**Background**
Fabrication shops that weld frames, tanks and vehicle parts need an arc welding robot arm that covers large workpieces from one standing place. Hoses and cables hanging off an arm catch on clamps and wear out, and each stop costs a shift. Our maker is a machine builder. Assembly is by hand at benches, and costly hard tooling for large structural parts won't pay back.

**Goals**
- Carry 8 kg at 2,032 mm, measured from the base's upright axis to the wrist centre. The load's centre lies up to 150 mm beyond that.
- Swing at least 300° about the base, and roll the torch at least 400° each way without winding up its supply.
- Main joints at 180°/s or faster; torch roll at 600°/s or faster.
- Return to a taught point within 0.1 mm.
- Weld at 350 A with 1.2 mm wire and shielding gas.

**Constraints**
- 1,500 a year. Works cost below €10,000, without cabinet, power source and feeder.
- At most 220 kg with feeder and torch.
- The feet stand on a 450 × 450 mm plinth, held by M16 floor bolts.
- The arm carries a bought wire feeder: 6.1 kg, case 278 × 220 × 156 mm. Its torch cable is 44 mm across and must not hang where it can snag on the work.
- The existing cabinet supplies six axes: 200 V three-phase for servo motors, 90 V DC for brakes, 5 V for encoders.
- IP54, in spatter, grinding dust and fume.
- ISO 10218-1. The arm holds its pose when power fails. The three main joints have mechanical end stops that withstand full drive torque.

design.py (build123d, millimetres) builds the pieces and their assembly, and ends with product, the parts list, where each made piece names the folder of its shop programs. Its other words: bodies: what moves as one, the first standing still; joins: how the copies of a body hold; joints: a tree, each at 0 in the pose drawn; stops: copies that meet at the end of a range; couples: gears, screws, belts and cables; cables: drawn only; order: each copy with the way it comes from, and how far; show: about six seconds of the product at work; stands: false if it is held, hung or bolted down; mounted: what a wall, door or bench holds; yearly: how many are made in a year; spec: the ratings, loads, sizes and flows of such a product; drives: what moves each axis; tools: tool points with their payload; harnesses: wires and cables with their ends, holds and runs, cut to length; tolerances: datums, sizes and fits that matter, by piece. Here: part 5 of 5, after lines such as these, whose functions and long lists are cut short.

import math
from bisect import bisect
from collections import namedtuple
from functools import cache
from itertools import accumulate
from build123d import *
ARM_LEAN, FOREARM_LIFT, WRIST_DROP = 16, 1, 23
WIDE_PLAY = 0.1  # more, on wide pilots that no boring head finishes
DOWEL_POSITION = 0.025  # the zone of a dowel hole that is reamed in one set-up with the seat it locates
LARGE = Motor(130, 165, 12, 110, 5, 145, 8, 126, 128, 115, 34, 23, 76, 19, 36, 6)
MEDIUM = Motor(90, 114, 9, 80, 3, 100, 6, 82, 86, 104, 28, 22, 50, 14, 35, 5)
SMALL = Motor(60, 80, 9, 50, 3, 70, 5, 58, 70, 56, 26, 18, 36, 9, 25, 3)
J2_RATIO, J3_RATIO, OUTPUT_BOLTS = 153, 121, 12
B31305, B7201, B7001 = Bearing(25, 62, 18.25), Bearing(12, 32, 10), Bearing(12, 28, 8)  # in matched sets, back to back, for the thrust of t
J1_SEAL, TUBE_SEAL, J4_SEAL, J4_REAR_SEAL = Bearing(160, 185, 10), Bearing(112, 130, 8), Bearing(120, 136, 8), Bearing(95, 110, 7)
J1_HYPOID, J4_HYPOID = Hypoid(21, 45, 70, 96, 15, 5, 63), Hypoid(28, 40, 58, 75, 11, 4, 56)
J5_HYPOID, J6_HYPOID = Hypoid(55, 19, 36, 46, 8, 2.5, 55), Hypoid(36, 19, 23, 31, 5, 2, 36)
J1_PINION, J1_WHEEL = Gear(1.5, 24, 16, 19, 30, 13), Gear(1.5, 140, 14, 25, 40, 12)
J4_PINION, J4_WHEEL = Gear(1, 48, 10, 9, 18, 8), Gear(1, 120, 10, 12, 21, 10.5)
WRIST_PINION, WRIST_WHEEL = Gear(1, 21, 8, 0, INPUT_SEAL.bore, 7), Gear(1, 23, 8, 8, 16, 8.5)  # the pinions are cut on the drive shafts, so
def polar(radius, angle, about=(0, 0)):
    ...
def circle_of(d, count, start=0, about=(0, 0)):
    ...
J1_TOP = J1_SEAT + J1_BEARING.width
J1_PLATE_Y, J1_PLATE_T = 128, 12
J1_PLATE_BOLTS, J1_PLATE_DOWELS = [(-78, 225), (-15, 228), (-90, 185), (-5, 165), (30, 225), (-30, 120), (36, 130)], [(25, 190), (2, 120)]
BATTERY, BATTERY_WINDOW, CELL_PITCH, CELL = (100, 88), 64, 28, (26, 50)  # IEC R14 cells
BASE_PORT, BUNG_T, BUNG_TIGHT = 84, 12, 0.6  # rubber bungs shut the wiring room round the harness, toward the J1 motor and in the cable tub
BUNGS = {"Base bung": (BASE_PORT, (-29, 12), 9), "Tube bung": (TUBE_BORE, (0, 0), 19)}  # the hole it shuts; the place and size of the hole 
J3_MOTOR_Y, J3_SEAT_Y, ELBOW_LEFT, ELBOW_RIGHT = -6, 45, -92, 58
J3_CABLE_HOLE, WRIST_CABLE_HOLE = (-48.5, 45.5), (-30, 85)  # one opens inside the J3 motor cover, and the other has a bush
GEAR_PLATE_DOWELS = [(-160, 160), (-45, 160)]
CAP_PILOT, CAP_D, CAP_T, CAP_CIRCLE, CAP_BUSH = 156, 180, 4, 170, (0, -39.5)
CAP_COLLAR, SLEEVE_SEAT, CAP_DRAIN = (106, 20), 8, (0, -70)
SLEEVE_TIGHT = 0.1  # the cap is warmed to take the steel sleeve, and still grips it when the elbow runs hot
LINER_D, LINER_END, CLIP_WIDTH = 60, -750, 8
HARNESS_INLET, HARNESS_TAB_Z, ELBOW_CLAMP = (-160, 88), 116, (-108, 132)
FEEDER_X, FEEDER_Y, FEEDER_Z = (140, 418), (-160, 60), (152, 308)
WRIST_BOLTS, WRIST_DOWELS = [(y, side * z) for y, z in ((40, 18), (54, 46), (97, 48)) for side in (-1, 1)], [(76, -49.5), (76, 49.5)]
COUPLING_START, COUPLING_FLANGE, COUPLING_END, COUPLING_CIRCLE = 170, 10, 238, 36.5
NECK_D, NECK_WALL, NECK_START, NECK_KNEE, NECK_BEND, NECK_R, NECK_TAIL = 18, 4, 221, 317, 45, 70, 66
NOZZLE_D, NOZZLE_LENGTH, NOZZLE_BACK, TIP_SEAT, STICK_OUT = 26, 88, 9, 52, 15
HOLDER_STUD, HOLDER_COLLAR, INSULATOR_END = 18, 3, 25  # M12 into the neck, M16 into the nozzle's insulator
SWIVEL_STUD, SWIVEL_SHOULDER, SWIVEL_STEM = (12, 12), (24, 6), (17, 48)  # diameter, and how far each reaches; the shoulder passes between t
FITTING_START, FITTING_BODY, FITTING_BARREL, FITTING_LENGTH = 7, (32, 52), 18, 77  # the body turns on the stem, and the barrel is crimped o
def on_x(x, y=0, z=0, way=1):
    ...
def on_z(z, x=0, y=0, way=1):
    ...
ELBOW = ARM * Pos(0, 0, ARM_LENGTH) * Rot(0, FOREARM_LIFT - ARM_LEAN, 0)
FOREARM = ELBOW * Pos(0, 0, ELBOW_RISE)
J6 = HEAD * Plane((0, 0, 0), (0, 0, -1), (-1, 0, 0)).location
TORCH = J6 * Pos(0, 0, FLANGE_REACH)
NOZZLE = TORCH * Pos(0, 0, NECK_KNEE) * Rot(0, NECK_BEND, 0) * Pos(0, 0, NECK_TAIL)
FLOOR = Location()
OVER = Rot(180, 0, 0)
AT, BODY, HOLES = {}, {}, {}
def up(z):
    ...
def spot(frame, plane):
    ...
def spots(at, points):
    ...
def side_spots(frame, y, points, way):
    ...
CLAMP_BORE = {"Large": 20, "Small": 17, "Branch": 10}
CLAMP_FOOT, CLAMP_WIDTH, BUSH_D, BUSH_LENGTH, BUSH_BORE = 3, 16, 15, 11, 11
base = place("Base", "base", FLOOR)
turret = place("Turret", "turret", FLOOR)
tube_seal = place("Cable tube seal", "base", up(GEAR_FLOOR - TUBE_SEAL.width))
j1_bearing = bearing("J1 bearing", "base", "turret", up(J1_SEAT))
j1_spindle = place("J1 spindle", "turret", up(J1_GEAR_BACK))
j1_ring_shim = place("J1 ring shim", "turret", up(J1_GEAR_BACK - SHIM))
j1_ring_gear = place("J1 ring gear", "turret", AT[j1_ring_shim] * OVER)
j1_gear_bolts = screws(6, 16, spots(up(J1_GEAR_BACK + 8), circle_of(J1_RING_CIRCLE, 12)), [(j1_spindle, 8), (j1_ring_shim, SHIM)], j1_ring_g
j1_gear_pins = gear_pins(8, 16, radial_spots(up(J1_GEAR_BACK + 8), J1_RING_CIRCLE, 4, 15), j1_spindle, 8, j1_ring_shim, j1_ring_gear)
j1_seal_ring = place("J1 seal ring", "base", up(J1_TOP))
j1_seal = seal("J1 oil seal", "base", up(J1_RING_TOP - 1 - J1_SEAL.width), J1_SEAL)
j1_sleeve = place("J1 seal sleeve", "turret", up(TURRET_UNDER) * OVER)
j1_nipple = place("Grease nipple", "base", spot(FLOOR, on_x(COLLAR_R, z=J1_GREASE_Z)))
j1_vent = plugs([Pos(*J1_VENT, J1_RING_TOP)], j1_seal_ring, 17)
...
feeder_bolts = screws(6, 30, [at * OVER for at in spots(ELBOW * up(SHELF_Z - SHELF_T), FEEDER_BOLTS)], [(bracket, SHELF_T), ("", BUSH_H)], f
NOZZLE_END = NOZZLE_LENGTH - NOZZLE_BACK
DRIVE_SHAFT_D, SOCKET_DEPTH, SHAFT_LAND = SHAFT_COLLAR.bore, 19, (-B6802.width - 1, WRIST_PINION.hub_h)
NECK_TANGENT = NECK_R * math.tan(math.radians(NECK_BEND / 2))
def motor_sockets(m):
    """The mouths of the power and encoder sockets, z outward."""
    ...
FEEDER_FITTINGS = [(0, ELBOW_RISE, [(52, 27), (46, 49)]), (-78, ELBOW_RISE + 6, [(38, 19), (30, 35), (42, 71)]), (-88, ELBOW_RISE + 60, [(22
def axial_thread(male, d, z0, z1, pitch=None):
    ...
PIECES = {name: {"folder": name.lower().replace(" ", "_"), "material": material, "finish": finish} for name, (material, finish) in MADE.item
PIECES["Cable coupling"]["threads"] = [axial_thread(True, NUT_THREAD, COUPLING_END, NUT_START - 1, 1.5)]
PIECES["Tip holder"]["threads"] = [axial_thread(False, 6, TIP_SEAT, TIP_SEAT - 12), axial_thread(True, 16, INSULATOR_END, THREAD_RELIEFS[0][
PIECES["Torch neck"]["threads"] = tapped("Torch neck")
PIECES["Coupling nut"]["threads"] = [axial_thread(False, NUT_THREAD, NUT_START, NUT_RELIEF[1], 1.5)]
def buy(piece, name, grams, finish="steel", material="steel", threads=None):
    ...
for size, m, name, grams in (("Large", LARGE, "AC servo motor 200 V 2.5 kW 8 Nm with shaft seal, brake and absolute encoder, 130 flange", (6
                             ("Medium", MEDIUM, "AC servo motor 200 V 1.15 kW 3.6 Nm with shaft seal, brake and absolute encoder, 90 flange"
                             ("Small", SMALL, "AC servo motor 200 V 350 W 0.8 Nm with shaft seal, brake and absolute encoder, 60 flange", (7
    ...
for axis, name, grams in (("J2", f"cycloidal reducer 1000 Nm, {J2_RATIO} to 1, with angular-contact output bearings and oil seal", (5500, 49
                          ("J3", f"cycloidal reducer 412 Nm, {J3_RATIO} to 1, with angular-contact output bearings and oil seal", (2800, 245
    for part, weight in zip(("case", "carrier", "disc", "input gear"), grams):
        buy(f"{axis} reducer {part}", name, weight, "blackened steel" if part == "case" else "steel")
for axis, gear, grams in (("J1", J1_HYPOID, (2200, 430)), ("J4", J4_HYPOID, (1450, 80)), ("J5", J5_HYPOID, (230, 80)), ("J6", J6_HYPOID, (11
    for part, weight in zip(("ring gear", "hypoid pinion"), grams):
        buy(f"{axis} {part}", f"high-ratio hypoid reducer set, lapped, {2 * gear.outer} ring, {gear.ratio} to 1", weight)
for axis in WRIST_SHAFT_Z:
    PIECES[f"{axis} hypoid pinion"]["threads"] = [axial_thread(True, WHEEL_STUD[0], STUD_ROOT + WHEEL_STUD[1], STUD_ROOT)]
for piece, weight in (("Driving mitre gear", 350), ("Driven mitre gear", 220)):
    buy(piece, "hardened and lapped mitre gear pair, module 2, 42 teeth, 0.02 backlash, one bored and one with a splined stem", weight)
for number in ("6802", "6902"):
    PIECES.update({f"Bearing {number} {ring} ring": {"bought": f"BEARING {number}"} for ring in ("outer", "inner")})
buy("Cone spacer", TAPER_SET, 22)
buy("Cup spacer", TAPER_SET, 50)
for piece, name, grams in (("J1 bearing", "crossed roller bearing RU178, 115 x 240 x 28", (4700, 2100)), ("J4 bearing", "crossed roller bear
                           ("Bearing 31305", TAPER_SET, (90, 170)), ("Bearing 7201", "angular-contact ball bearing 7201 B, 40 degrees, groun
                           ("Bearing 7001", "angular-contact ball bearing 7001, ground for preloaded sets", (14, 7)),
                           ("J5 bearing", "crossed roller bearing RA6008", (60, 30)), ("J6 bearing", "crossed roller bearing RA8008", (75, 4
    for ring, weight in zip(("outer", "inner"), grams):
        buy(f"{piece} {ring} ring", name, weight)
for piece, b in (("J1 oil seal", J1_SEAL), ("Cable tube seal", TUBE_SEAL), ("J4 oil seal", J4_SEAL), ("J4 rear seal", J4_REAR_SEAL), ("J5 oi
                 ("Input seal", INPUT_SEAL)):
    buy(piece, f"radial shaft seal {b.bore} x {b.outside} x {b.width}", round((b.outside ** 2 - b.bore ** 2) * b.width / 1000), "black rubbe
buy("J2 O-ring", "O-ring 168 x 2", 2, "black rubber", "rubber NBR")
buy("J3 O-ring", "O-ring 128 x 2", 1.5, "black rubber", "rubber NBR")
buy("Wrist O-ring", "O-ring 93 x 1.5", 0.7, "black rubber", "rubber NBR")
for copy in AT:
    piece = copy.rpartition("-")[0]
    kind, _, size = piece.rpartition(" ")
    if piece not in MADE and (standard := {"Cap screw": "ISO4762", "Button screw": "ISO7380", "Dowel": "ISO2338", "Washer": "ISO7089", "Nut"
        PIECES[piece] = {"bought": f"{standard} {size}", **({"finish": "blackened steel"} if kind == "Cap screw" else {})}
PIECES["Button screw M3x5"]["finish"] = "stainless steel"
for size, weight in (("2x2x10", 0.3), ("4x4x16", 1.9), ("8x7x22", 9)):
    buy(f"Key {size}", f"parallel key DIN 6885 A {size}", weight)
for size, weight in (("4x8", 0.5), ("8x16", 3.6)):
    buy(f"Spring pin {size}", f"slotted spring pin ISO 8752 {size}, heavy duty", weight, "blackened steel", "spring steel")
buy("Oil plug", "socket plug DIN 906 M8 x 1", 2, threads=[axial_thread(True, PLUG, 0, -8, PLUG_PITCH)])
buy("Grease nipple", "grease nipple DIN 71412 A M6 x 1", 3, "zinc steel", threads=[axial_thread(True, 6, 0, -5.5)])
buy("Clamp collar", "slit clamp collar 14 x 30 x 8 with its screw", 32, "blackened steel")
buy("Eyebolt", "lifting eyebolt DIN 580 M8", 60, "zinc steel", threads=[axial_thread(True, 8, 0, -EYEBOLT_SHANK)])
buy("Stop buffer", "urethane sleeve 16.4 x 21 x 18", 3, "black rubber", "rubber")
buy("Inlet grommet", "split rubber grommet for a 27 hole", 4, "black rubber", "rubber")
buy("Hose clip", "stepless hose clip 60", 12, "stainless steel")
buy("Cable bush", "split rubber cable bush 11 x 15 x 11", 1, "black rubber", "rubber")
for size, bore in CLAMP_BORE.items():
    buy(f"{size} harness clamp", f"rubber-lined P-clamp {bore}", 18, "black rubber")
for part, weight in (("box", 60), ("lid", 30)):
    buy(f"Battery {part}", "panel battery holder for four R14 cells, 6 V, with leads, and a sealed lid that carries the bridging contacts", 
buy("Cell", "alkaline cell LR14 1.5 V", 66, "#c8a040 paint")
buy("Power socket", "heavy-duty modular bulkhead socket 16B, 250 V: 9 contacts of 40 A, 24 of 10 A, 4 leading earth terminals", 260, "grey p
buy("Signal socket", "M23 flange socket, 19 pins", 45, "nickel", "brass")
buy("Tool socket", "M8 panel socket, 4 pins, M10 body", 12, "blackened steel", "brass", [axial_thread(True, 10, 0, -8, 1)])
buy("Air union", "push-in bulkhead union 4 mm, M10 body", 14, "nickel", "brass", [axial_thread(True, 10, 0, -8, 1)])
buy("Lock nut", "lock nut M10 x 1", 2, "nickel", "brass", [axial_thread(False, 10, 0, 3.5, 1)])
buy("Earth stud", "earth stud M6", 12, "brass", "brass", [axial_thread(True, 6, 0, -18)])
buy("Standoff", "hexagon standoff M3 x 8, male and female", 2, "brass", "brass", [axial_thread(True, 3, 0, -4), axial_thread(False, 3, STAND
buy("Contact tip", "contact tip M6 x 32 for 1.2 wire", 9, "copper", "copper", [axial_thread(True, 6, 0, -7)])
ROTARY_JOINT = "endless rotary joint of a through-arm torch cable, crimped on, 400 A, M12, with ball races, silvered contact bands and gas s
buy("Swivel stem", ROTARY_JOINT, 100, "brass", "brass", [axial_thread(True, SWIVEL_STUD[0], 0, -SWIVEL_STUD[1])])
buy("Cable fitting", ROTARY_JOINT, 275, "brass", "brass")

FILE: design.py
buy("Swivel jacket", ROTARY_JOINT, 50, "black plastic", "plastic")
buy("Nozzle insulator", "nozzle insulator M16, mica laminate, 500 C", 12, "#8a8072 plastic", "mica", [axial_thread(False, 16, HOLDER_COLLAR, INSULATOR_END)])
buy("Neck sleeve", "silicone and glass-braid insulating sleeve 18 x 1, 250 C", 8, "#45423f plastic", "silicone")
PIECES["Neck O-ring"] = {"bought": "ORING 11x2"}
buy("Insulating bush", "insulating spacer 20 x 6.6 x 6", 2, "black plastic", "plastic")
for part, weight, finish in (("case", 5900, "#1b1b1d plastic"), ("front", 200, "#e8541c plastic")):
    buy(f"Feeder {part}", "four-roll wire feeder unit with 24 V gear motor", weight, finish, "plastic")


def point(at):
    return [round(v, 3) for v in at.position]


def way(at, direction=(0, 0, 1)):
    return [round(v, 6) for v in (at * Pos(*direction)).position - at.position]


def hinge(name, on, moves, at, low=None, high=None):
    return {"name": name, "type": "hinge", "on": on, "moves": moves, "at": point(at), "axis": way(at), **({} if low is None else {"range": [low, high]})}


# J5 has the bare wrist's range; with a torch and its cable the controller holds it to about 140 each way
# With J1 between -85 and 65 the dome or the J1 stop stands under the lower arm: there the controller bars the last 18 degrees of J2's forward range
ELBOW_BEND = FOREARM_LIFT - ARM_LEAN
JOINTS = [
    hinge("J1", "base", "turret", up(J1_TOP), -170, 170),
    hinge("J2", "turret", "arm", AT[j2.reducer[0]], -145 - ARM_LEAN, 90 - ARM_LEAN),
    hinge("J3", "arm", "elbow", AT[j3.reducer[0]], -85 - ELBOW_BEND, 155 - ELBOW_BEND),
    hinge("J4", "elbow", "forearm", AT[j4_bearing[0]], -190, 190),
    hinge("J5", "forearm", "head", AT[j5_bearing[0]], WRIST_DROP - 180, WRIST_DROP + 180),
    hinge("J6", "head", "flange", AT[j6_bearing[0]], -450, 450),
    hinge("J1 shaft", "base", "J1 shaft", J1_INPUT), hinge("J1 rotor", "base", "J1 rotor", J1_ROTOR),
    hinge("J2 rotor", "turret", "J2 rotor", AT[j2.gear]), hinge("J3 rotor", "elbow", "J3 rotor", AT[j3.gear]),
    hinge("J4 shaft", "elbow", "J4 shaft", J4_INPUT), hinge("J4 rotor", "elbow", "J4 rotor", J4_ROTOR),
    hinge("J5 shaft", "forearm", "J5 shaft", AT[j5.hypoid]), hinge("J5 rotor", "forearm", "J5 rotor", AT[j5.shaft] * OVER),
    hinge("cross shaft", "head", "cross shaft", AT[j5_hub]),
    hinge("J6 shaft", "forearm", "J6 shaft", AT[j6.hypoid]), hinge("J6 rotor", "forearm", "J6 rotor", AT[j6.shaft] * OVER),
    hinge("swivel", "flange", "cable end", SWIVEL),
]


def gear_train(axis, output, gear, ring, shaft, pinion, wheel, teeth):
    return [{"follows": f"{axis} shaft", "drive": output, "ratio": gear.ratio, "between": [shaft, ring], "unit": True},
            {"follows": f"{axis} rotor", "drive": f"{axis} shaft", "ratio": -teeth[1].teeth / teeth[0].teeth, "between": [pinion, wheel]}]


# J6 is geared as with J5 at rest; when J5 turns, the J6 motor makes up for it
COUPLES = [
    *gear_train("J1", "J1", J1_HYPOID, j1_ring_gear, j1_shaft, j1_pinion, j1_wheel, (J1_PINION, J1_WHEEL)),
    {"follows": "J2 rotor", "drive": "J2", "ratio": J2_RATIO, "between": [j2.gear, j2.reducer[1]], "unit": True},
    {"follows": "J3 rotor", "drive": "J3", "ratio": -J3_RATIO, "between": [j3.gear, j3.reducer[1]], "unit": True},
    *gear_train("J4", "J4", J4_HYPOID, j4_ring_gear, j4_shaft, j4_pinion, j4_wheel, (J4_PINION, J4_WHEEL)),
    *gear_train("J5", "J5", J5_HYPOID, j5_ring_gear, j5.hypoid, j5.shaft, j5.wheel, (WRIST_PINION, WRIST_WHEEL)),
    {"follows": "cross shaft", "drive": "J6", "ratio": -1, "between": [cross_mitre, flange_mitre]},
    *gear_train("J6", "cross shaft", J6_HYPOID, j6_ring_gear, j6.hypoid, j6.shaft, j6.wheel, (WRIST_PINION, WRIST_WHEEL)),
]


def drive(joint, unit, rated, peak, speed, **more):
    return {"joint": joint, "by": [unit[0], unit[3]], "rated": rated, "peak": peak, "speed": speed, "brake": True, **more}


# Motor torque x ratio x efficiency: J1 8 x 122.5 x 0.75, J2 8 x 153 x 0.8, J3 3.6 x 121 x 0.8, J4 0.8 x 70 x 0.7, J5 0.8 x 60 x 0.6, J6 0.8 x 39 x 0.6.
DRIVES = [drive("J1", j1_motor, 640, 1600, 210), drive("J2", j2.motor, 975, 2440, 210), drive("J3", j3.motor, 345, 870, 265),
          drive("J4", j4_motor, 39, 100, 400), drive("J5", j5.motor, 28, 70, 420), drive("J6", j6.motor, 12, 20, 720, **{"with": "J5"})]

PRESSED = [(tube_seal, base), (j1_seal, j1_seal_ring), (j4_seal, j4_seal_ring), (j4_rear_seal, j4_ring_gear), (j5_seal, j5_seal_ring), (j6_seal, j6_seal_ring), (j6_rear_seal, head),
           (j5.seal, forearm), (j6.seal, forearm), (cap_sleeve, cap), (stop_buffer, stop_block), (base_bung, base), (tube_bung, cable_tube), (tube_bush, tube), (cap_bush, cap), (pocket_bush, elbow), (neck_pin, neck), (*collar_dowel, mount), (*holder_dowel, collar), (coupling_dowel, holder),
           *((pin, into) for pins, into in ((j1_dowels, j1_spindle), (j1_gear_pins, j1_ring_gear), (j5_gear_pins, j5_hub), (j1_plate_dowels, base), (j4_plate_dowels, elbow), (housing_dowels, forearm), (tool_dowel, flange)) for pin in pins)]
RETAINED = [(cable_tube, turret), (j1_sleeve, turret), (quill_bearing[0], forearm)]  # slip fits in retaining compound
LOCKED = [(screw, into) for group_, into in (
    (j1_wheel_screw[1:], j1_shaft), (j1_pinion_screw[1:], j1_motor[3]), (j1_gear_bolts, j1_ring_gear), (j1_motor_bolts, j1_plate),
    (j2.gear_bolt, j2.motor[3]), (j2.motor_bolts, turret), (j3.gear_bolt, j3.motor[3]),
    (j4_wheel_screw[1:], j4_shaft), (j4_pinion_screw[1:], j4_motor[3]), (j4_gear_bolts, j4_spindle), (j4_motor_bolts, j4_motor[0]),
    (j5_gear_screws, j5_hub), (j5_ring_screws, housing), (cross_screw[1:], cross_mitre), (mitre_screws, flange_mitre), (bracket_bolts, elbow)) for screw in group_]

SEALED = [(j1_plate, base), (dome, j1_plate), (j1_motor[0], j1_plate), (j1_bearing[0], base), (j1_seal_ring, j1_bearing[0]), (j2.motor[0], turret), (j3.motor[0], elbow),
          (j4_plate, elbow), (gear_cover, j4_plate), (j4_motor[0], j4_plate), (j4_seal_ring, elbow), (j4_ring_gear, j4_spindle), (cap, elbow),
          (lid, forearm), (tube, forearm), (j5.mount, forearm), (j6.mount, forearm), (housing, forearm), (j5_seal_ring, housing), (j5_hub, head), (j6_seal_ring, head),
          (panel, base), (battery_box, base), (window_plate, elbow), (harness_plate, elbow), (motor_cover, elbow)]
JOINS = [*([*pair, "press"] for pair in PRESSED), *([*pair, "glue"] for pair in RETAINED + LOCKED + SEALED), *([clip, liner, "clamp"] for clip in liner_clips), *([t.shaft, other, "clamp"] for t in (j5, j6) for other in (t.collar, t.motor[3])),
         [neck_cone, neck, "solder"], [jacket, nut, "glue"], [ferrule, neck_sleeve, "glue"],  # silver solder, heat-cured epoxy and silicone adhesive
         [nozzle, insulator, "crimp"]]  # the nozzle's wall is rolled into the insulator's groove


def put(copies, at=None, side=1, travel=120):
    """One step of assembly: the copies come along the z of at, or along their own."""
    copies = [copies] if isinstance(copies, str) else list(copies)
    return {"put": copies, "from": way(at or AT[copies[0]], (0, 0, side)), "travel": travel}


def each(copies, travel=40):
    return [put(copy, travel=travel) for copy in copies]


def keyed(copy):
    return put(copy, AT[copy] * Rot(0, 90, 0), travel=6)


def group(name, first, *steps):
    return {"group": name, "steps": [{"put": [first] if isinstance(first, str) else list(first)}, *steps]}


def motor_steps(axis, joint):
    return [group(f"{axis} motor", joint.motor, put(joint.gear), put(joint.gear_bolt)), put(f"@{axis} motor", AT[joint.gear], -1, 200), put(joint.motor_bolts, travel=200)]


def reducer_steps(axis, joint):
    return [group(f"{axis} reducer", joint.reducer, put(joint.o_ring, side=-1, travel=20)), put(f"@{axis} reducer", AT[joint.reducer[0]]), put(joint.case_bolts)]


def pinion_steps(axis, t):
    return [put(t.shims[0]), group(f"{axis} pinion shaft", t.hypoid, *each(t.bearings[:2], 140), *each(t.spacers, 140), *each(t.bearings[2:], 140), keyed(t.wheel_key)),
            put(f"@{axis} pinion shaft", AT[t.hypoid], travel=160), put(t.shims[1])]


def wrist_motor_steps(axis, t):
    """The shaft comes through its seal from the front; collar and motor are lowered into their room and slid forward on to it."""
    back, out = Vector(way(J4)), list(Vector(way(AT[lid])) * 120)
    return [put(t.seal), put(t.shaft, travel=220), {"put": [t.collar], "path": [list(back * 24), out]},
            group(f"{axis} motor", t.motor, put(t.mount), put(t.motor_bolts)), {"put": [f"@{axis} motor"], "path": [list(back * SOCKET_DEPTH), out]}, put(t.mount_screws)]


WRIST_DRIVE_STEPS = [*wrist_motor_steps("J6", j6), put(quill_bearing), *wrist_motor_steps("J5", j5)]
HEAD_STEPS = [
    group("head", head, put(j6_rear_seal), *each(head_plugs),
          group("flange", flange, put(tool_dowel), put(j6_bearing, side=-1), put(mitre_shim, side=-1), put(flange_mitre, side=-1), put(mitre_screws)), put("@flange", J6),
          group("J6 seal", j6_seal_ring, put(j6_seal, side=-1)), put("@J6 seal", J6), put(j6_ring_screws),
          group("J5 hub", j5_hub, put(cross_bearings[0], side=-1), group("cross shaft", cross_mitre, put(cross_shims[0])), put("@cross shaft", J5, -1), put(cross_spacer), put(cross_bearings[1])),
          put("@J5 hub", J5), put(j5_hub_screws)),
    put("@head", J5, -1)]
ORDER = [
    {"put": [base]}, put(tube_seal),
    put(j1_shims[0]), group("J1 pinion shaft", j1_shaft, put(j1_shaft_bearings[0]), *each(j1_spacers, 120), put(j1_shaft_bearings[1], side=-1), keyed(j1_key)), put("@J1 pinion shaft", J1_INPUT), put(j1_shims[1]),
    put(j1_plate_dowels), group("J1 drive", j1_plate, put(j1_motor, side=-1), put(j1_washers, travel=200), put(j1_motor_bolts, travel=200), put(j1_pinion), *each(j1_pinion_screw)),
    put("@J1 drive", J1_INPUT, travel=260), put(j1_plate_bolts), put(j1_wheel), *each(j1_wheel_screw), put(dome, side=-1), put(dome_screws), *each(j1_plugs),
    group("J1 spindle", j1_ring_gear, put(j1_ring_shim), put(j1_spindle), put(j1_gear_bolts), put(j1_gear_pins), put(j1_dowels), put(j1_bearing)), put("@J1 spindle", FLOOR),
    group("J1 seal", j1_seal_ring, put(j1_seal), put(j1_nipple), put(j1_vent)), put("@J1 seal", FLOOR), put(j1_outer_bolts), put(stop_block), put(stop_bolts), put(stop_buffer),
    group("turret", turret, put(j1_sleeve), put(cable_tube, side=-1)), put("@turret", FLOOR, travel=200), put(j1_inner_bolts, travel=320),
    *reducer_steps("J2", j2), group("lower arm", arm, put(stop_pins), put(stop_screws)), put("@lower arm", AT[j2.reducer[0]]), put(j2.arm_bolts), *motor_steps("J2", j2), put(j2_plugs), put(eyebolt),
    put(turret_bracket, travel=20), put(turret_bracket_screws, travel=30),
    group("elbow", elbow,
          group("J4 spindle", j4_spindle, put(j4_bearing), put(j4_spacer), put(j4_ring_shim)), put("@J4 spindle", J4, -1), put(j4_ring_gear, travel=160), put(j4_gear_bolts, travel=160),
          group("J4 seal", j4_seal_ring, put(j4_seal, side=-1)), put("@J4 seal", J4, -1), put(j4_ring_screws),
          put(j4_shims[0]), group("J4 pinion shaft", j4_shaft, put(j4_shaft_bearings[0]), put(j4_shaft_bearings[1]), keyed(j4_key)), put("@J4 pinion shaft", J4_INPUT), put(j4_shims[1]), put(j4_plate_dowels),
          group("J4 drive", j4_plate, put(j4_motor, side=-1), put(j4_motor_bolts), put(j4_pinion), *each(j4_pinion_screw)), put("@J4 drive", J4_INPUT),
          put(j4_wheel), *each(j4_wheel_screw), put(gear_cover), put(gear_cover_screws), put(j4_plugs), put(j4_filler), put(j4_drains[1], travel=20), *reducer_steps("J3", j3)),
    put("@elbow", AT[j3.reducer[0]], -1), put(j3.arm_bolts), *motor_steps("J3", j3), put(j3_plugs),
    group("forearm", forearm, *WRIST_DRIVE_STEPS, put(spur_plug),
          group("tube", tube, put(tube_bush, side=-1)), put("@tube", J4), put(forearm_bolts, travel=430), put(housing_dowels),
          group("wrist housing", housing, put(j5_bearing, side=-1), group("J5 seal", j5_seal_ring, put(j5_seal, side=-1)), put("@J5 seal", J5, -1), put(j5_ring_screws),
                *HEAD_STEPS, put(j5_ring_shim), put(j5_ring_gear), put(j5_gear_screws), put(j5_gear_pins), put(cross_shims[1]), put(j6_ring_gear), *each(cross_screw),
                *pinion_steps("J5", j5), *pinion_steps("J6", j6), put(retainer), put(retainer_screws),
                *(step for t in (j5, j6) for step in (put(t.wheel), *each(t.wheel_nut))),
                group("wrist cover", wrist_cover, put(wrist_o_ring, side=-1, travel=20), put(wrist_plug)), put("@wrist cover", J5), put(wrist_cover_screws)),
          put("@wrist housing", J4, -1), put(housing_bolts[:4], travel=60), put(housing_bolts[4:], travel=40)),
    put("@forearm", J4, -1), put(tube_bolts, travel=220), put(j4_rear_seal),
    group("rear cap", cap, put(cap_sleeve), put(j4_drains[0]), group("liner", liner, put(liner_clips[1], J4)), put("@liner", J4, -1), put(liner_clips[0])), put("@rear cap", J4, travel=800), put(cap_screws), *each([cap_bush, pocket_bush], 20),
    put(harness_plate, AT[inlet_grommet]), put(harness_plate_screws, travel=20), put(inlet_grommet, travel=20), put(base_bung, travel=260), {"put": [tube_bung], "path": [[0, 0, 22], [0, -170, 0]]},
    group("panel", panel, put(power_socket), put(signal_socket), put(power_screws), put(power_nuts), put(signal_screws), put(earth_stud), *each(earth_nuts + air_inlet),
          put(tray, PANEL, -1), put(tray_screws), put(tray_nuts), put(standoffs), put(board, travel=12), put(board_screws), put(tray_clamp), put(clamp_screw), put(clamp_nut)),
    put(battery_box), put(cells), put(battery_lid), put(battery_screws), put("@panel", PANEL, travel=180), put(panel_screws),
    *(step for pair in (*turret_clamps, *arm_clamps, elbow_clamp) for step in each(pair, 25)),
    group("window plate", window_plate, *each(air_outlet + tool_socket)), put("@window plate", AT[window_plate], travel=40), put(window_screws, travel=30),
    put(duct), put(duct_screws), put(lid), put(lid_screws), put(motor_cover, travel=200), put(motor_cover_screws, travel=200),
    put(hood, AT[j2.gear], -1, 220), *each(hood_screws), put(guard, PANEL, -1, 260), put(guard_screws), put(earth_screw),
    put(bracket, AT[motor_cover], travel=220), put(bracket_bolts), put(bushes), put(feeder), put(feeder_bolts, travel=30),
    put(wrist_bush), put(mount), put(mount_screws), put(collar_dowel), put(collar), put(collar_screws), put(holder_dowel),
    # The swivel's stem is drawn tight by a key through the coupling's front, before the neck shuts it
    group("holder", holder, put(coupling_dowel), put(coupling, side=-1, travel=140), put(coupling_screws), put([swivel_stem, cable_fitting, swivel_jacket])), put("@holder", TORCH), put(holder_screws), put(holder_side_screws),
    group("neck", neck, {"put": [nut], "along": neck}, put(neck_cone, side=-1), {**put(neck_pin, travel=20), "aside": {nut: way(TORCH, (0, 0, 30))}},  # the insulation goes on over the free end once the cone is soldered
          *({"put": [copy], "along": neck} for copy in (jacket, ferrule, neck_sleeve)), put(neck_o_ring, side=-1, travel=20)), put("@neck", TORCH),
    put(tip_holder), put(contact_tip), group("nozzle", insulator, put(nozzle)), put("@nozzle", NOZZLE),
]


# ---------------------------------------------------------------- Wiring
# Supply rails, all but the 6 V from the controller's cabinet, which holds the six-axis amplifier, the brake outputs and the stop circuit that cuts both:
#   200 V three-phase, one amplifier channel an axis, each with its own earth wire. Rated and peak current, then the contacts of the power socket and of the motor's plug:
#     J1 and J2 9.7 and 24 A on 40 and 28 A; J3 5 and 12.6 A on 40 and 13 A; J4 to J6 2 and 5 A on 10 and 5 A
#   90 V DC, one brake output an axis, 0.4 A, through the power socket and the motor's power plug; the brakes close without it
#   5 V, 0.9 A, through the signal socket to the junction board, and by one screened cable to each encoder, with its data pair
#   6 V from the four cells, through a fuse and a diode on the junction board, keeps the encoders' counts
#   24 V, 0.5 A, with one input and one output, from the signal socket to the tool socket under the elbow
MOTORS = {1: (LARGE, j1_motor), 2: (LARGE, j2.motor), 3: (MEDIUM, j3.motor), 4: (SMALL, j4_motor), 5: (SMALL, j5.motor), 6: (SMALL, j6.motor)}
MOTOR_LEAD = {LARGE: ("M23 6", "M12 8", 28, "1.5 mm2", "AWG18", 9.7), MEDIUM: ("Mini-Fit 2x3", "DF11 2x3", 13, "AWG18", "AWG22", 5),
              SMALL: ("Micro-Fit 2x3", "DF11 2x3", 5, "AWG22", "AWG22", 2)}  # power and encoder plugs (sealed where the motor stands outside the shut rooms), the contacts' amps, phases, brake, rated amps
SIGNAL_NETS = ["+5V", "GND", *(f"{line}{axis}" for axis in MOTORS for line in ("REQ", "XREQ")), "SCREEN"]


def encoder_nets(axis):
    return ["+5V", "GND", "+6V", f"REQ{axis}", f"XREQ{axis}", "SCREEN"]


def encoder_lead(axis, start, start_offset, stop, stop_offset):
    cores = zip(encoder_nets(axis), ("red", "black", "orange", "blue", "white", "grey"))
    return {"kind": "6x0.14 screened robot cable", "d": 5, "from": start, "to": stop, "cores": [[net, str(start_offset + k), str(stop_offset + k), colour, 0.15] for k, (net, colour) in enumerate(cores, 1)]}


def points(frame, *places_):
    return [point(frame * Pos(*p)) for p in places_]


def end(copy, by, at, **more):
    return {"on": copy, "by": by, "at": point(at), "out": way(at), "row": way(at, (1, 0, 0)), **more}


def pins(at, places_):
    return {str(k): p for k, p in enumerate(points(at, *places_), 1)}


def held(pair):
    at = AT[pair[0]] * up(CLAMP_BORE[pair[0].split()[0]] / 2 + CLAMP_FOOT)
    return {"by": pair[0], "at": point(at), "along": way(at, (1, 0, 0)), "after": pair[1]}


def breakout(frame, at, along, **more):
    return {"at": point(frame * Pos(*at)), "along": way(frame, along), **more}


def in_bung(copy):
    return breakout(AT[copy], (*BUNGS[copy.rpartition("-")[0]][1], BUNG_T / 2), (0, 0, 1), by=copy, after=copy)

POWER_BACK, SIGNAL_BACK, TOOL_BACK = (AT[socket] * up(-depth) * OVER for socket, depth in ((power_socket, 10), (signal_socket, 8), (tool_socket[0], 8)))
ENDS = {
    "power": end(power_socket, "spring", POWER_BACK, pins=pins(POWER_BACK, [(11 * (k // 6) - 33, 5 * (k % 6) - 12.5) for k in range(37)])),
    "signal": end(signal_socket, "solder", SIGNAL_BACK, pins=pins(SIGNAL_BACK, [*circle_of(14, 12), *circle_of(7, 6), (0, 0)])),
    "earth": end(earth_stud, "ring M6", EARTH_SEAT * Plane((0, 0, 0), (0, 0, -1), (1, 0, 0)).location),
    "data": {"board": board, "ref": "J7"},
    "air in": end(air_inlet[0], "fitting", AT[air_inlet[0]] * up(-8) * OVER),
    "air out": end(air_outlet[0], "fitting", AT[air_outlet[0]] * up(-8) * OVER),
    "tool": end(tool_socket[0], "solder", TOOL_BACK, pins=pins(TOOL_BACK, circle_of(4, 4)), fitted_in_place=True),
}
WIRES = [["PE", "power.37", "earth.1", "1.5 mm2 PTFE green-yellow"], *([net, f"signal.{k}", f"data.{k}", "AWG24 " + {1: "red", 2: "black"}.get(k, "white"), 0.9 if k < 3 else 0.02] for k, net in enumerate(SIGNAL_NETS, 1))]
LEADS = [{"kind": "PU hose", "d": 4, "from": "air in", "to": "air out"},
         {"kind": "4x0.14 robot cable", "d": 3.9, "from": "signal", "to": "tool",
          "cores": [[net, str(15 + k), str(k), colour, 0.5] for k, (net, colour) in enumerate((("+24V", "brown"), ("RI1", "white"), ("0V", "blue"), ("RO1", "black")), 1)]}]
# The forearm has a harness of its own, which is threaded before its liner and the rear cap go in, and joins the main one by two plug pairs in the elbow's pocket
WRIST_ENDS, WRIST_WIRES, WRIST_LEADS = {}, [], []
for name, family, at in (("wrist power", "Micro-Fit", (-106, 16, 95)), ("wrist data", "DF11", (-114, 27.5, 80))):
    ENDS[name], WRIST_ENDS[name] = ({"by": f"{family} 2x6", "body": "elbow", "at": point(ELBOW * Pos(*at)), "out": way(ELBOW, (side, 0, 0)), "row": way(ELBOW), "mates": f"{other}.{name}"}
                                    for side, other in ((-1, "Forearm"), (1, "Robot")))
    WRIST_ENDS[name].update(fitted_in_place=True, after=cap_screws[0])
for n, (m, unit) in MOTORS.items():
    carrier, in_forearm, offset = unit[0 if m is LARGE else 1], n > 4, 6 * (n - 5)
    power_plug, encoder_plug, rating, gauge, brake_gauge, amps = MOTOR_LEAD[m]
    for (name, plug, more), mouth in zip((("motor", power_plug, {"amps": rating}), ("encoder", encoder_plug, {})), motor_sockets(m)):
        (WRIST_ENDS if in_forearm else ENDS)[f"{name} {n}"] = end(carrier, plug, spot(AT[carrier], mouth), keyed="by the length of its lead", fitted_in_place=m is MEDIUM, **more)
    ENDS[f"board {n}"] = {"board": board, "ref": f"J{n}", "keyed": "by a numbered sleeve"}
    cores = [*((f"{phase}{n}", f"{gauge} PTFE flex {colour}", amps) for phase, colour in zip("UVW", ("red", "white", "black"))), ("PE", f"{gauge} PTFE flex green-yellow", 0),
             (f"BRAKE{n}+", f"{brake_gauge} PTFE flex yellow", 0.4), (f"BRAKE{n}-", f"{brake_gauge} PTFE flex blue", 0.4)]
    for k, (net, wire, load) in enumerate(cores, 1):
        WIRES.append([net, f"power.{6 * n - 6 + k}", f"wrist power.{offset + k}" if in_forearm else f"motor {n}.{k}", wire, load])
        WRIST_WIRES += [[net, f"wrist power.{offset + k}", f"motor {n}.{k}", wire, load]] * in_forearm
    if in_forearm:
        LEADS.append(encoder_lead(n, f"board {n}", 0, "wrist data", offset))
        WRIST_LEADS.append(encoder_lead(n, "wrist data", offset, f"encoder {n}", 0))
    else:
        LEADS.append(encoder_lead(n, f"board {n}", 0, f"encoder {n}", 0))

HOLDS = {
    "base": held([tray_clamp, *clamp_nut]), "deck": held(turret_clamps[0]), "turret": held(turret_clamps[1]), "branch": held(turret_clamps[2]),
    "arm foot": held(arm_clamps[0]), "arm head": held(arm_clamps[1]), "elbow": held(elbow_clamp),
    "port": in_bung(base_bung), "tube": in_bung(tube_bung),
    "fork 1": breakout(FLOOR, (-100, -42, 145), (-0.7, 0, 0.7)), "fork 2": breakout(FLOOR, (28, -92, 415), (0, -0.9, 0.4), body="turret"),
    "fork 3": breakout(ELBOW, (-43, -125, 41), (0, -1, 0), body="elbow"), "fork 4": breakout(ELBOW, (HARNESS_INLET[0], 50, HARNESS_INLET[1]), (0, -1, 0), body="elbow"),
}
WRIST_HOLDS = {
    "fork 5": breakout(ELBOW, (-62, 27.5, 84), (1, 0, 0.1), body="elbow"),
    "pocket": breakout(AT[pocket_bush], (0, 0, BUSH_LENGTH / 2), (0, 0, 1), by=pocket_bush, after=pocket_bush),
    "cap": breakout(AT[cap_bush], (0, 0, BUSH_LENGTH / 2), (0, 0, 1), by=cap_bush, after=cap_bush),
    "forearm": breakout(AT[tube_bush], (0, 0, BUSH_LENGTH / 2), (0, 0, 1), by=tube_bush),  # the hole ahead of this bush is potted round the wires with soft resin, from the motor room, which it shuts
}


def sleeved(*via):
    return {"via": list(via), "cover": "sleeve"}


# Across J1 the wires lie loose, in a slack coil round the axis that opens and closes as the turret turns: 170 degrees on 600 mm
J1_COIL = [(-5, 5, 52), (-28, 38, 65), (0, 68, 82), (38, 48, 102), (36, 0, 125), (0, -34, 150), (-36, -5, 178), (-10, 35, 205), (32, 15, 232), (18, -22, 262), (-4, -8, 295)]
RUNS = [
    ["power", 90, "earth"], {"via": ["power", 160, "base"], "cover": "ties"}, {"via": ["signal", 90, "data"], "cover": "twisted"}, ["signal", 180, "base"], ["air in", 150, "base"],
    *([f"board {n}", length, "base"] for n, length in zip(MOTORS, (100, 90, 85, 85, 90, 100))),
    ["base", 125, "port"], sleeved("port", 74, "fork 1"), sleeved("fork 1", 53, "motor 1"), ["fork 1", 82, "encoder 1"],
    ["base", 600, *points(FLOOR, *J1_COIL), "tube"], sleeved("tube", 130, *points(FLOOR, (35, 0, 366)), "deck"),
    sleeved("deck", 98, *points(FLOOR, (131, -28, 345)), "branch"), sleeved("branch", 125, *points(FLOOR, (42, -52, 358), (30, -58, 396)), "fork 2"), sleeved("fork 2", 88, *points(FLOOR, (18, -134, 438)), "motor 2"), ["fork 2", 122, *points(FLOOR, (12, -128, 455)), "encoder 2"],
    sleeved("deck", 275, *points(FLOOR, (170, 80, 348)), "turret"),
    sleeved("turret", 430, *points(FLOOR, (-25, 215, 385), (-50, 190, 470)), "arm foot"),
    sleeved("arm foot", 471, "arm head"),
    sleeved("arm head", 490, *points(ELBOW, (20, 150, -20), (-20, 142, 75)), "elbow"),
    sleeved("elbow", 120, *points(ELBOW, (-152, 108, 92)), "fork 4"),
    ["fork 4", 80, "motor 4"], ["fork 4", 95, "encoder 4"], ["fork 4", 67, "air out"], ["fork 4", 85, "tool"],
    ["fork 4", 63, "wrist power"], ["fork 4", 50, "wrist data"],
    sleeved("fork 4", 270, *points(ELBOW, (-125, 26, 62), (-76, 20, 48), (J3_CABLE_HOLE[0], -3, J3_CABLE_HOLE[1]), (-44, -75, 41)), "fork 3"),
    ["fork 3", 125, *points(ELBOW, (0, -176, 30)), "motor 3"], ["fork 3", 135, *points(ELBOW, (-5, -176, 12)), "encoder 3"],
]
WRIST_RUNS = [
    ["wrist power", 42, "fork 5"], ["wrist data", 49, "fork 5"],
    sleeved("fork 5", 50, "pocket"), sleeved("pocket", 200, *points(ELBOW, (-18, -40, 88), (20, -35, 110), (22, -10, 146)), "cap"),
    sleeved("cap", 665, *points(FOREARM, (-200, 0, -37.5), (-400, 33, -33)), "forearm"),
    ["forearm", 98, "motor 5"], ["forearm", 77, "encoder 5"],
    sleeved("forearm", 220, *points(FOREARM, (-700, 66, -32)), "motor 6"), ["forearm", 220, *points(FOREARM, (-700, 52, -30)), "encoder 6"],
]
HARNESSES = [
    {"name": "Forearm", "after": tube_bolts[0], "ends": WRIST_ENDS, "holds": WRIST_HOLDS, "runs": WRIST_RUNS, "wires": WRIST_WIRES, "cables": WRIST_LEADS},
    {"name": "Robot", "after": harness_plate_screws[0], "ends": ENDS, "holds": HOLDS, "runs": RUNS, "wires": WIRES, "cables": LEADS},  # it is wired to the connector plate before that shuts the base
    {"name": "Battery", "after": battery_box,
     "ends": {"cells": end(battery_box, "lead", BATTERY_FACE * up(-CELL[1] - 2) * OVER, pitch=4), "board": {"board": board, "ref": "J8"}}, "runs": [["cells", 220, *points(FLOOR, (85, -35, 115), (120, -70, 140), (155, -70, 90)), "board"]],
     "wires": [["BAT", "cells.1", "board.1", "AWG24 red", 0.01], ["GND", "cells.2", "board.2", "AWG24 black", 0.01]]},
]


def hose(d, *stretches, finish="black rubber"):
    """A hose pack through (body, frame, points) stretches; at each point it heads from the point before to the one after."""
    stations = [(body, Vector(p)) for body, frame, places_ in stretches for p in points(frame, *places_)]
    heading = lambda k: (stations[min(k + 1, len(stations) - 1)][1] - stations[max(k - 1, 0)][1]).normalized()
    return {"d": d, "finish": finish, "through": [[body, list(p), [round(v, 3) for v in heading(k)]] for k, (body, p) in enumerate(stations)]}


# The welding dress: the torch's wire conduit through the hollow wrist, and the sleeved pack that brings wire, gas, current and the feeder's 24 V from the power source.
CURRENT_PLUG = (FEEDER_X[0] - 53, FEEDER_FITTINGS[1][0])
NECK_ARC = [polar(NECK_R, 180 - NECK_BEND * k / 3, (NECK_R, NECK_KNEE - NECK_TANGENT)) for k in range(4)]
CABLES = [
    hose(44, ("elbow", FOREARM, [(FEEDER_X[0] - 49, 0, 0), (LINER_END + 160, 0, 0), (LINER_END + 80, 0, 0)]), ("forearm", FOREARM, [(-800, 0, 12), (-930, -4, 30)]), ("head", J6, [(0, 0, -10), (0, 0, 50)]),
         ("cable end", SWIVEL, [(0, 0, FITTING_LENGTH)])),
    hose(4, ("flange", TORCH, [(0, 0, COUPLING_START - SWIVEL_STEM[1]), (0, 0, COUPLING_START + 15), (0, 0, NECK_KNEE - NECK_TANGENT - 15), *((x, 0, z) for x, z in NECK_ARC)]),
         ("flange", NOZZLE, [(0, 0, -HOLDER_STUD - 5), (0, 0, TIP_SEAT - 7)]), finish="steel"),  # the neck's own spiral liner, from the swivel, where the cable's ends, up to the contact tip
    hose(1.2, ("flange", NOZZLE, [(0, 0, TIP_SEAT + 25), (0, 0, NOZZLE_END + STICK_OUT)]), finish="copper"),
    hose(50, ("elbow", ELBOW, [(FEEDER_X[1], -30, 230), (480, -30, 225), (520, -50, 120), (450, -80, -70), (335, -40, -160), (255, 60, -120), (190, 125, 20), (190, 115, 225), (220, 100, 310), (285, 70, 355), (330, -20, 365),
                               (315, -135, 338), (265, -215, 235), (245, -235, 70), (240, -235, -130)]), ("base", FLOOR, [(415, -225, 880), (480, -190, 500), (615, -130, 135), (720, -20, 27), (800, 130, 25)])),
    hose(44, ("elbow", ELBOW, [(225, 45, 340), (270, -40, 352), (290, -150, 325), (330, -205, 185), (360, -190, 20), (380, -130, -110), (345, -60, -155)])),
    hose(10, ("elbow", ELBOW, [(320, -50, -165), (298, -60, -230), (295, -60, -355), (335, -70, -430), (440, -120, -360), (460, -150, -250), (385, -140, -125)])),  # the gas hose's spare turn
]

def feeder_lead(name, kind, d, start, route, length, into):
    """A ready-made lead from the feeder into the sleeve of the pack, in which it goes on to the power source."""
    pack = spot(ELBOW, into)
    return {"name": name, "ends": {"feeder": end(feeder[0], "fitting" if "hose" in kind else "lead", spot(ELBOW, start)), "pack": {"by": "open", "at": point(pack), "out": way(pack), "body": "elbow"}},
            "runs": [["feeder", length, *points(ELBOW, *route), "pack"]], "cables": [{"kind": kind, "d": d, "from": "feeder", "to": "pack"}]}


HARNESSES += [
    feeder_lead("Welding current", "black flex welding cable", 18, on_z(FEEDER_FITTINGS[1][1] - 62, *CURRENT_PLUG, -1), [(110, -86, 85), (190, -110, 10)], 335, Plane((310, -120, -95), z_dir=(-1, 0, 0.8))),
    feeder_lead("Feeder control", "black control cable", 10, on_x(FEEDER_X[1], -100, 235), [(485, -100, 225), (495, -115, 160), (475, -130, 70), (500, -150, -80), (440, -150, -150)], 535, Plane((385, -120, -125), z_dir=(0.6, -0.8, -0.1))),
    feeder_lead("Shielding gas", "black gas hose", 10, on_x(FEEDER_X[1], -125, 185), [(470, -135, 140), (430, -150, -20)], 375, Plane((385, -140, -125), z_dir=(-0.2, 0, 1))),
]

SHOW = [((20, -6, -27, 12, 37, -21), 0.8), ((18, -14, -25, 12, 44, -21), 0.4), ((6, -10, -31, 10, 51, -13), 0.5), ((-7, -10, -32, 7, 56, -4), 0.5), ((-18, -15, -28, 4, 58, 5), 0.5),
        ((-11, -22, -7, 26, 0, -20), 0.5), ((-14, -3, -25, 25, 1, -22), 0.6), ((-55, -30, 45, 110, 75, 180), 1), ((25, -10, 20, -90, -30, -90), 1), ((0, 0, 0, 0, 0, 0), 0.7)]


def show_move(pose):
    """The cable holds its fitting still, so the swivel gives back the turns of J4 and J6. Its axis points back, as that of J4 does."""
    move = {f"J{n}": angle for n, angle in enumerate(pose, 1)}
    return {**move, "swivel": move["J6"] - move["J4"]}


STOP_PAIRS, OVERRUNS = [[turret, stop_buffer], [stop_pins[0], turret], [elbow, stop_pins[1]]], (1, 0.5, 0.8)  # the hard stops of J1 to J3, and their degrees past the range


def dowelled(seats, *sides):
    """The limits on both sides of a dowelled joint. seats: the dowels on the joint face. sides: the copy under that face and the one above it, each with a place in the seat that is its datum."""
    limits = {}
    for depth, (copy, register) in zip((-2, 2), sides):
        local = lambda at: point(AT[copy].inverse() * at)
        holes = [local(at * up(depth)) for at in seats]
        limits[copy.rpartition("-")[0]] = {"general": "ISO 2768-mK", "datums": [local(seats[0] * Pos(0, 6)), local(register), holes[0]],
                                           "features": [{"at": at, "size": "H7", "position": DOWEL_POSITION} for at in holes]}
    return limits


# The dowel holes of the gear plates and of the wrist have close positions, so that any two pieces go together
TOLERANCES = {
    **dowelled(side_spots(ELBOW, ELBOW_LEFT, GEAR_PLATE_DOWELS, -1), (elbow, J4_INPUT * up(-B7201.width)), (j4_plate, J4_INPUT * up(-2))),
    **dowelled(side_spots(FLOOR, J1_PLATE_Y, J1_PLATE_DOWELS, 1), (base, J1_PAIR), (j1_plate, J1_ROTOR * up(2))),
    **dowelled([at * OVER for at in spots(JOINT_FACE, WRIST_DOWELS)], (forearm, AT[j5.seal] * up(2)), (housing, AT[j5.hypoid] * up(-B7001.width))),
    # The seal sleeve's shrink fit holds it and shuts the J4 oil in, so both its faces are gauged
    "Rear cap": {"general": "ISO 2768-mK", "datums": [[0, CAP_CIRCLE / 2, 0], [0, (CAP_PILOT - WIDE_PLAY) / 2, -2]],
                 "features": [{"at": [0, 0, -(CAP_COLLAR[1] + SLEEVE_SEAT) / 2], "d": J4_REAR_SEAL.bore - SLEEVE_TIGHT, "size": "JS6"}]},
    "Seal sleeve": {"general": "ISO 2768-mK", "features": [{"at": [0, 0, (CAP_COLLAR[1] - SLEEVE_SEAT) / 2], "d": J4_REAR_SEAL.bore, "size": "js6"}]},
}

product = {
    "name": "Six-axis hollow-wrist arc welding robot",
    "yearly": 1500,
    "pieces": PIECES,
    "bodies": {body: [copy for copy in BODY if BODY[copy] == body] for body in dict.fromkeys(BODY.values())},
    "joins": JOINS,
    "joints": JOINTS,
    "couples": COUPLES,
    "drives": DRIVES,
    "stops": [{"joint": joint["name"], "at": limit + math.copysign(overrun, limit), "between": pair} for joint, overrun, pair in zip(JOINTS, OVERRUNS, STOP_PAIRS) for limit in joint["range"]],
    "tools": [{"on": flange, "at": point(TORCH * up(100)), "payload_kg": 8}],  # the load's centre, 175 beyond the wrist centre that the reach is counted to
    "order": ORDER,
    "tolerances": TOLERANCES,
    "harnesses": HARNESSES,
    "cables": CABLES,
    "show": [{"move": show_move(pose), "seconds": seconds, "steady": k in (2, 3, 4, 6)} for k, (pose, seconds) in enumerate(SHOW)],
    "stands": False,
    "mounted": [base],
    "spec": {"ip": 54, "grams": 191000,
             "loads": [{"on": stop_block, "newtons": 11200, "way": [0, 1, 0], "at": point(AT[stop_buffer] * up(9))}, {"on": feeder[0], "newtons": 200, "way": [0, 1, 0]}],
             "flows": [{"of": "argon", "bar": 0.2, "in": point(AT[cable_fitting] * up(FITTING_LENGTH - 2)), "out": point(NOZZLE * Pos(7, 0, NOZZLE_END - 2)), "bore": 2}]},
}
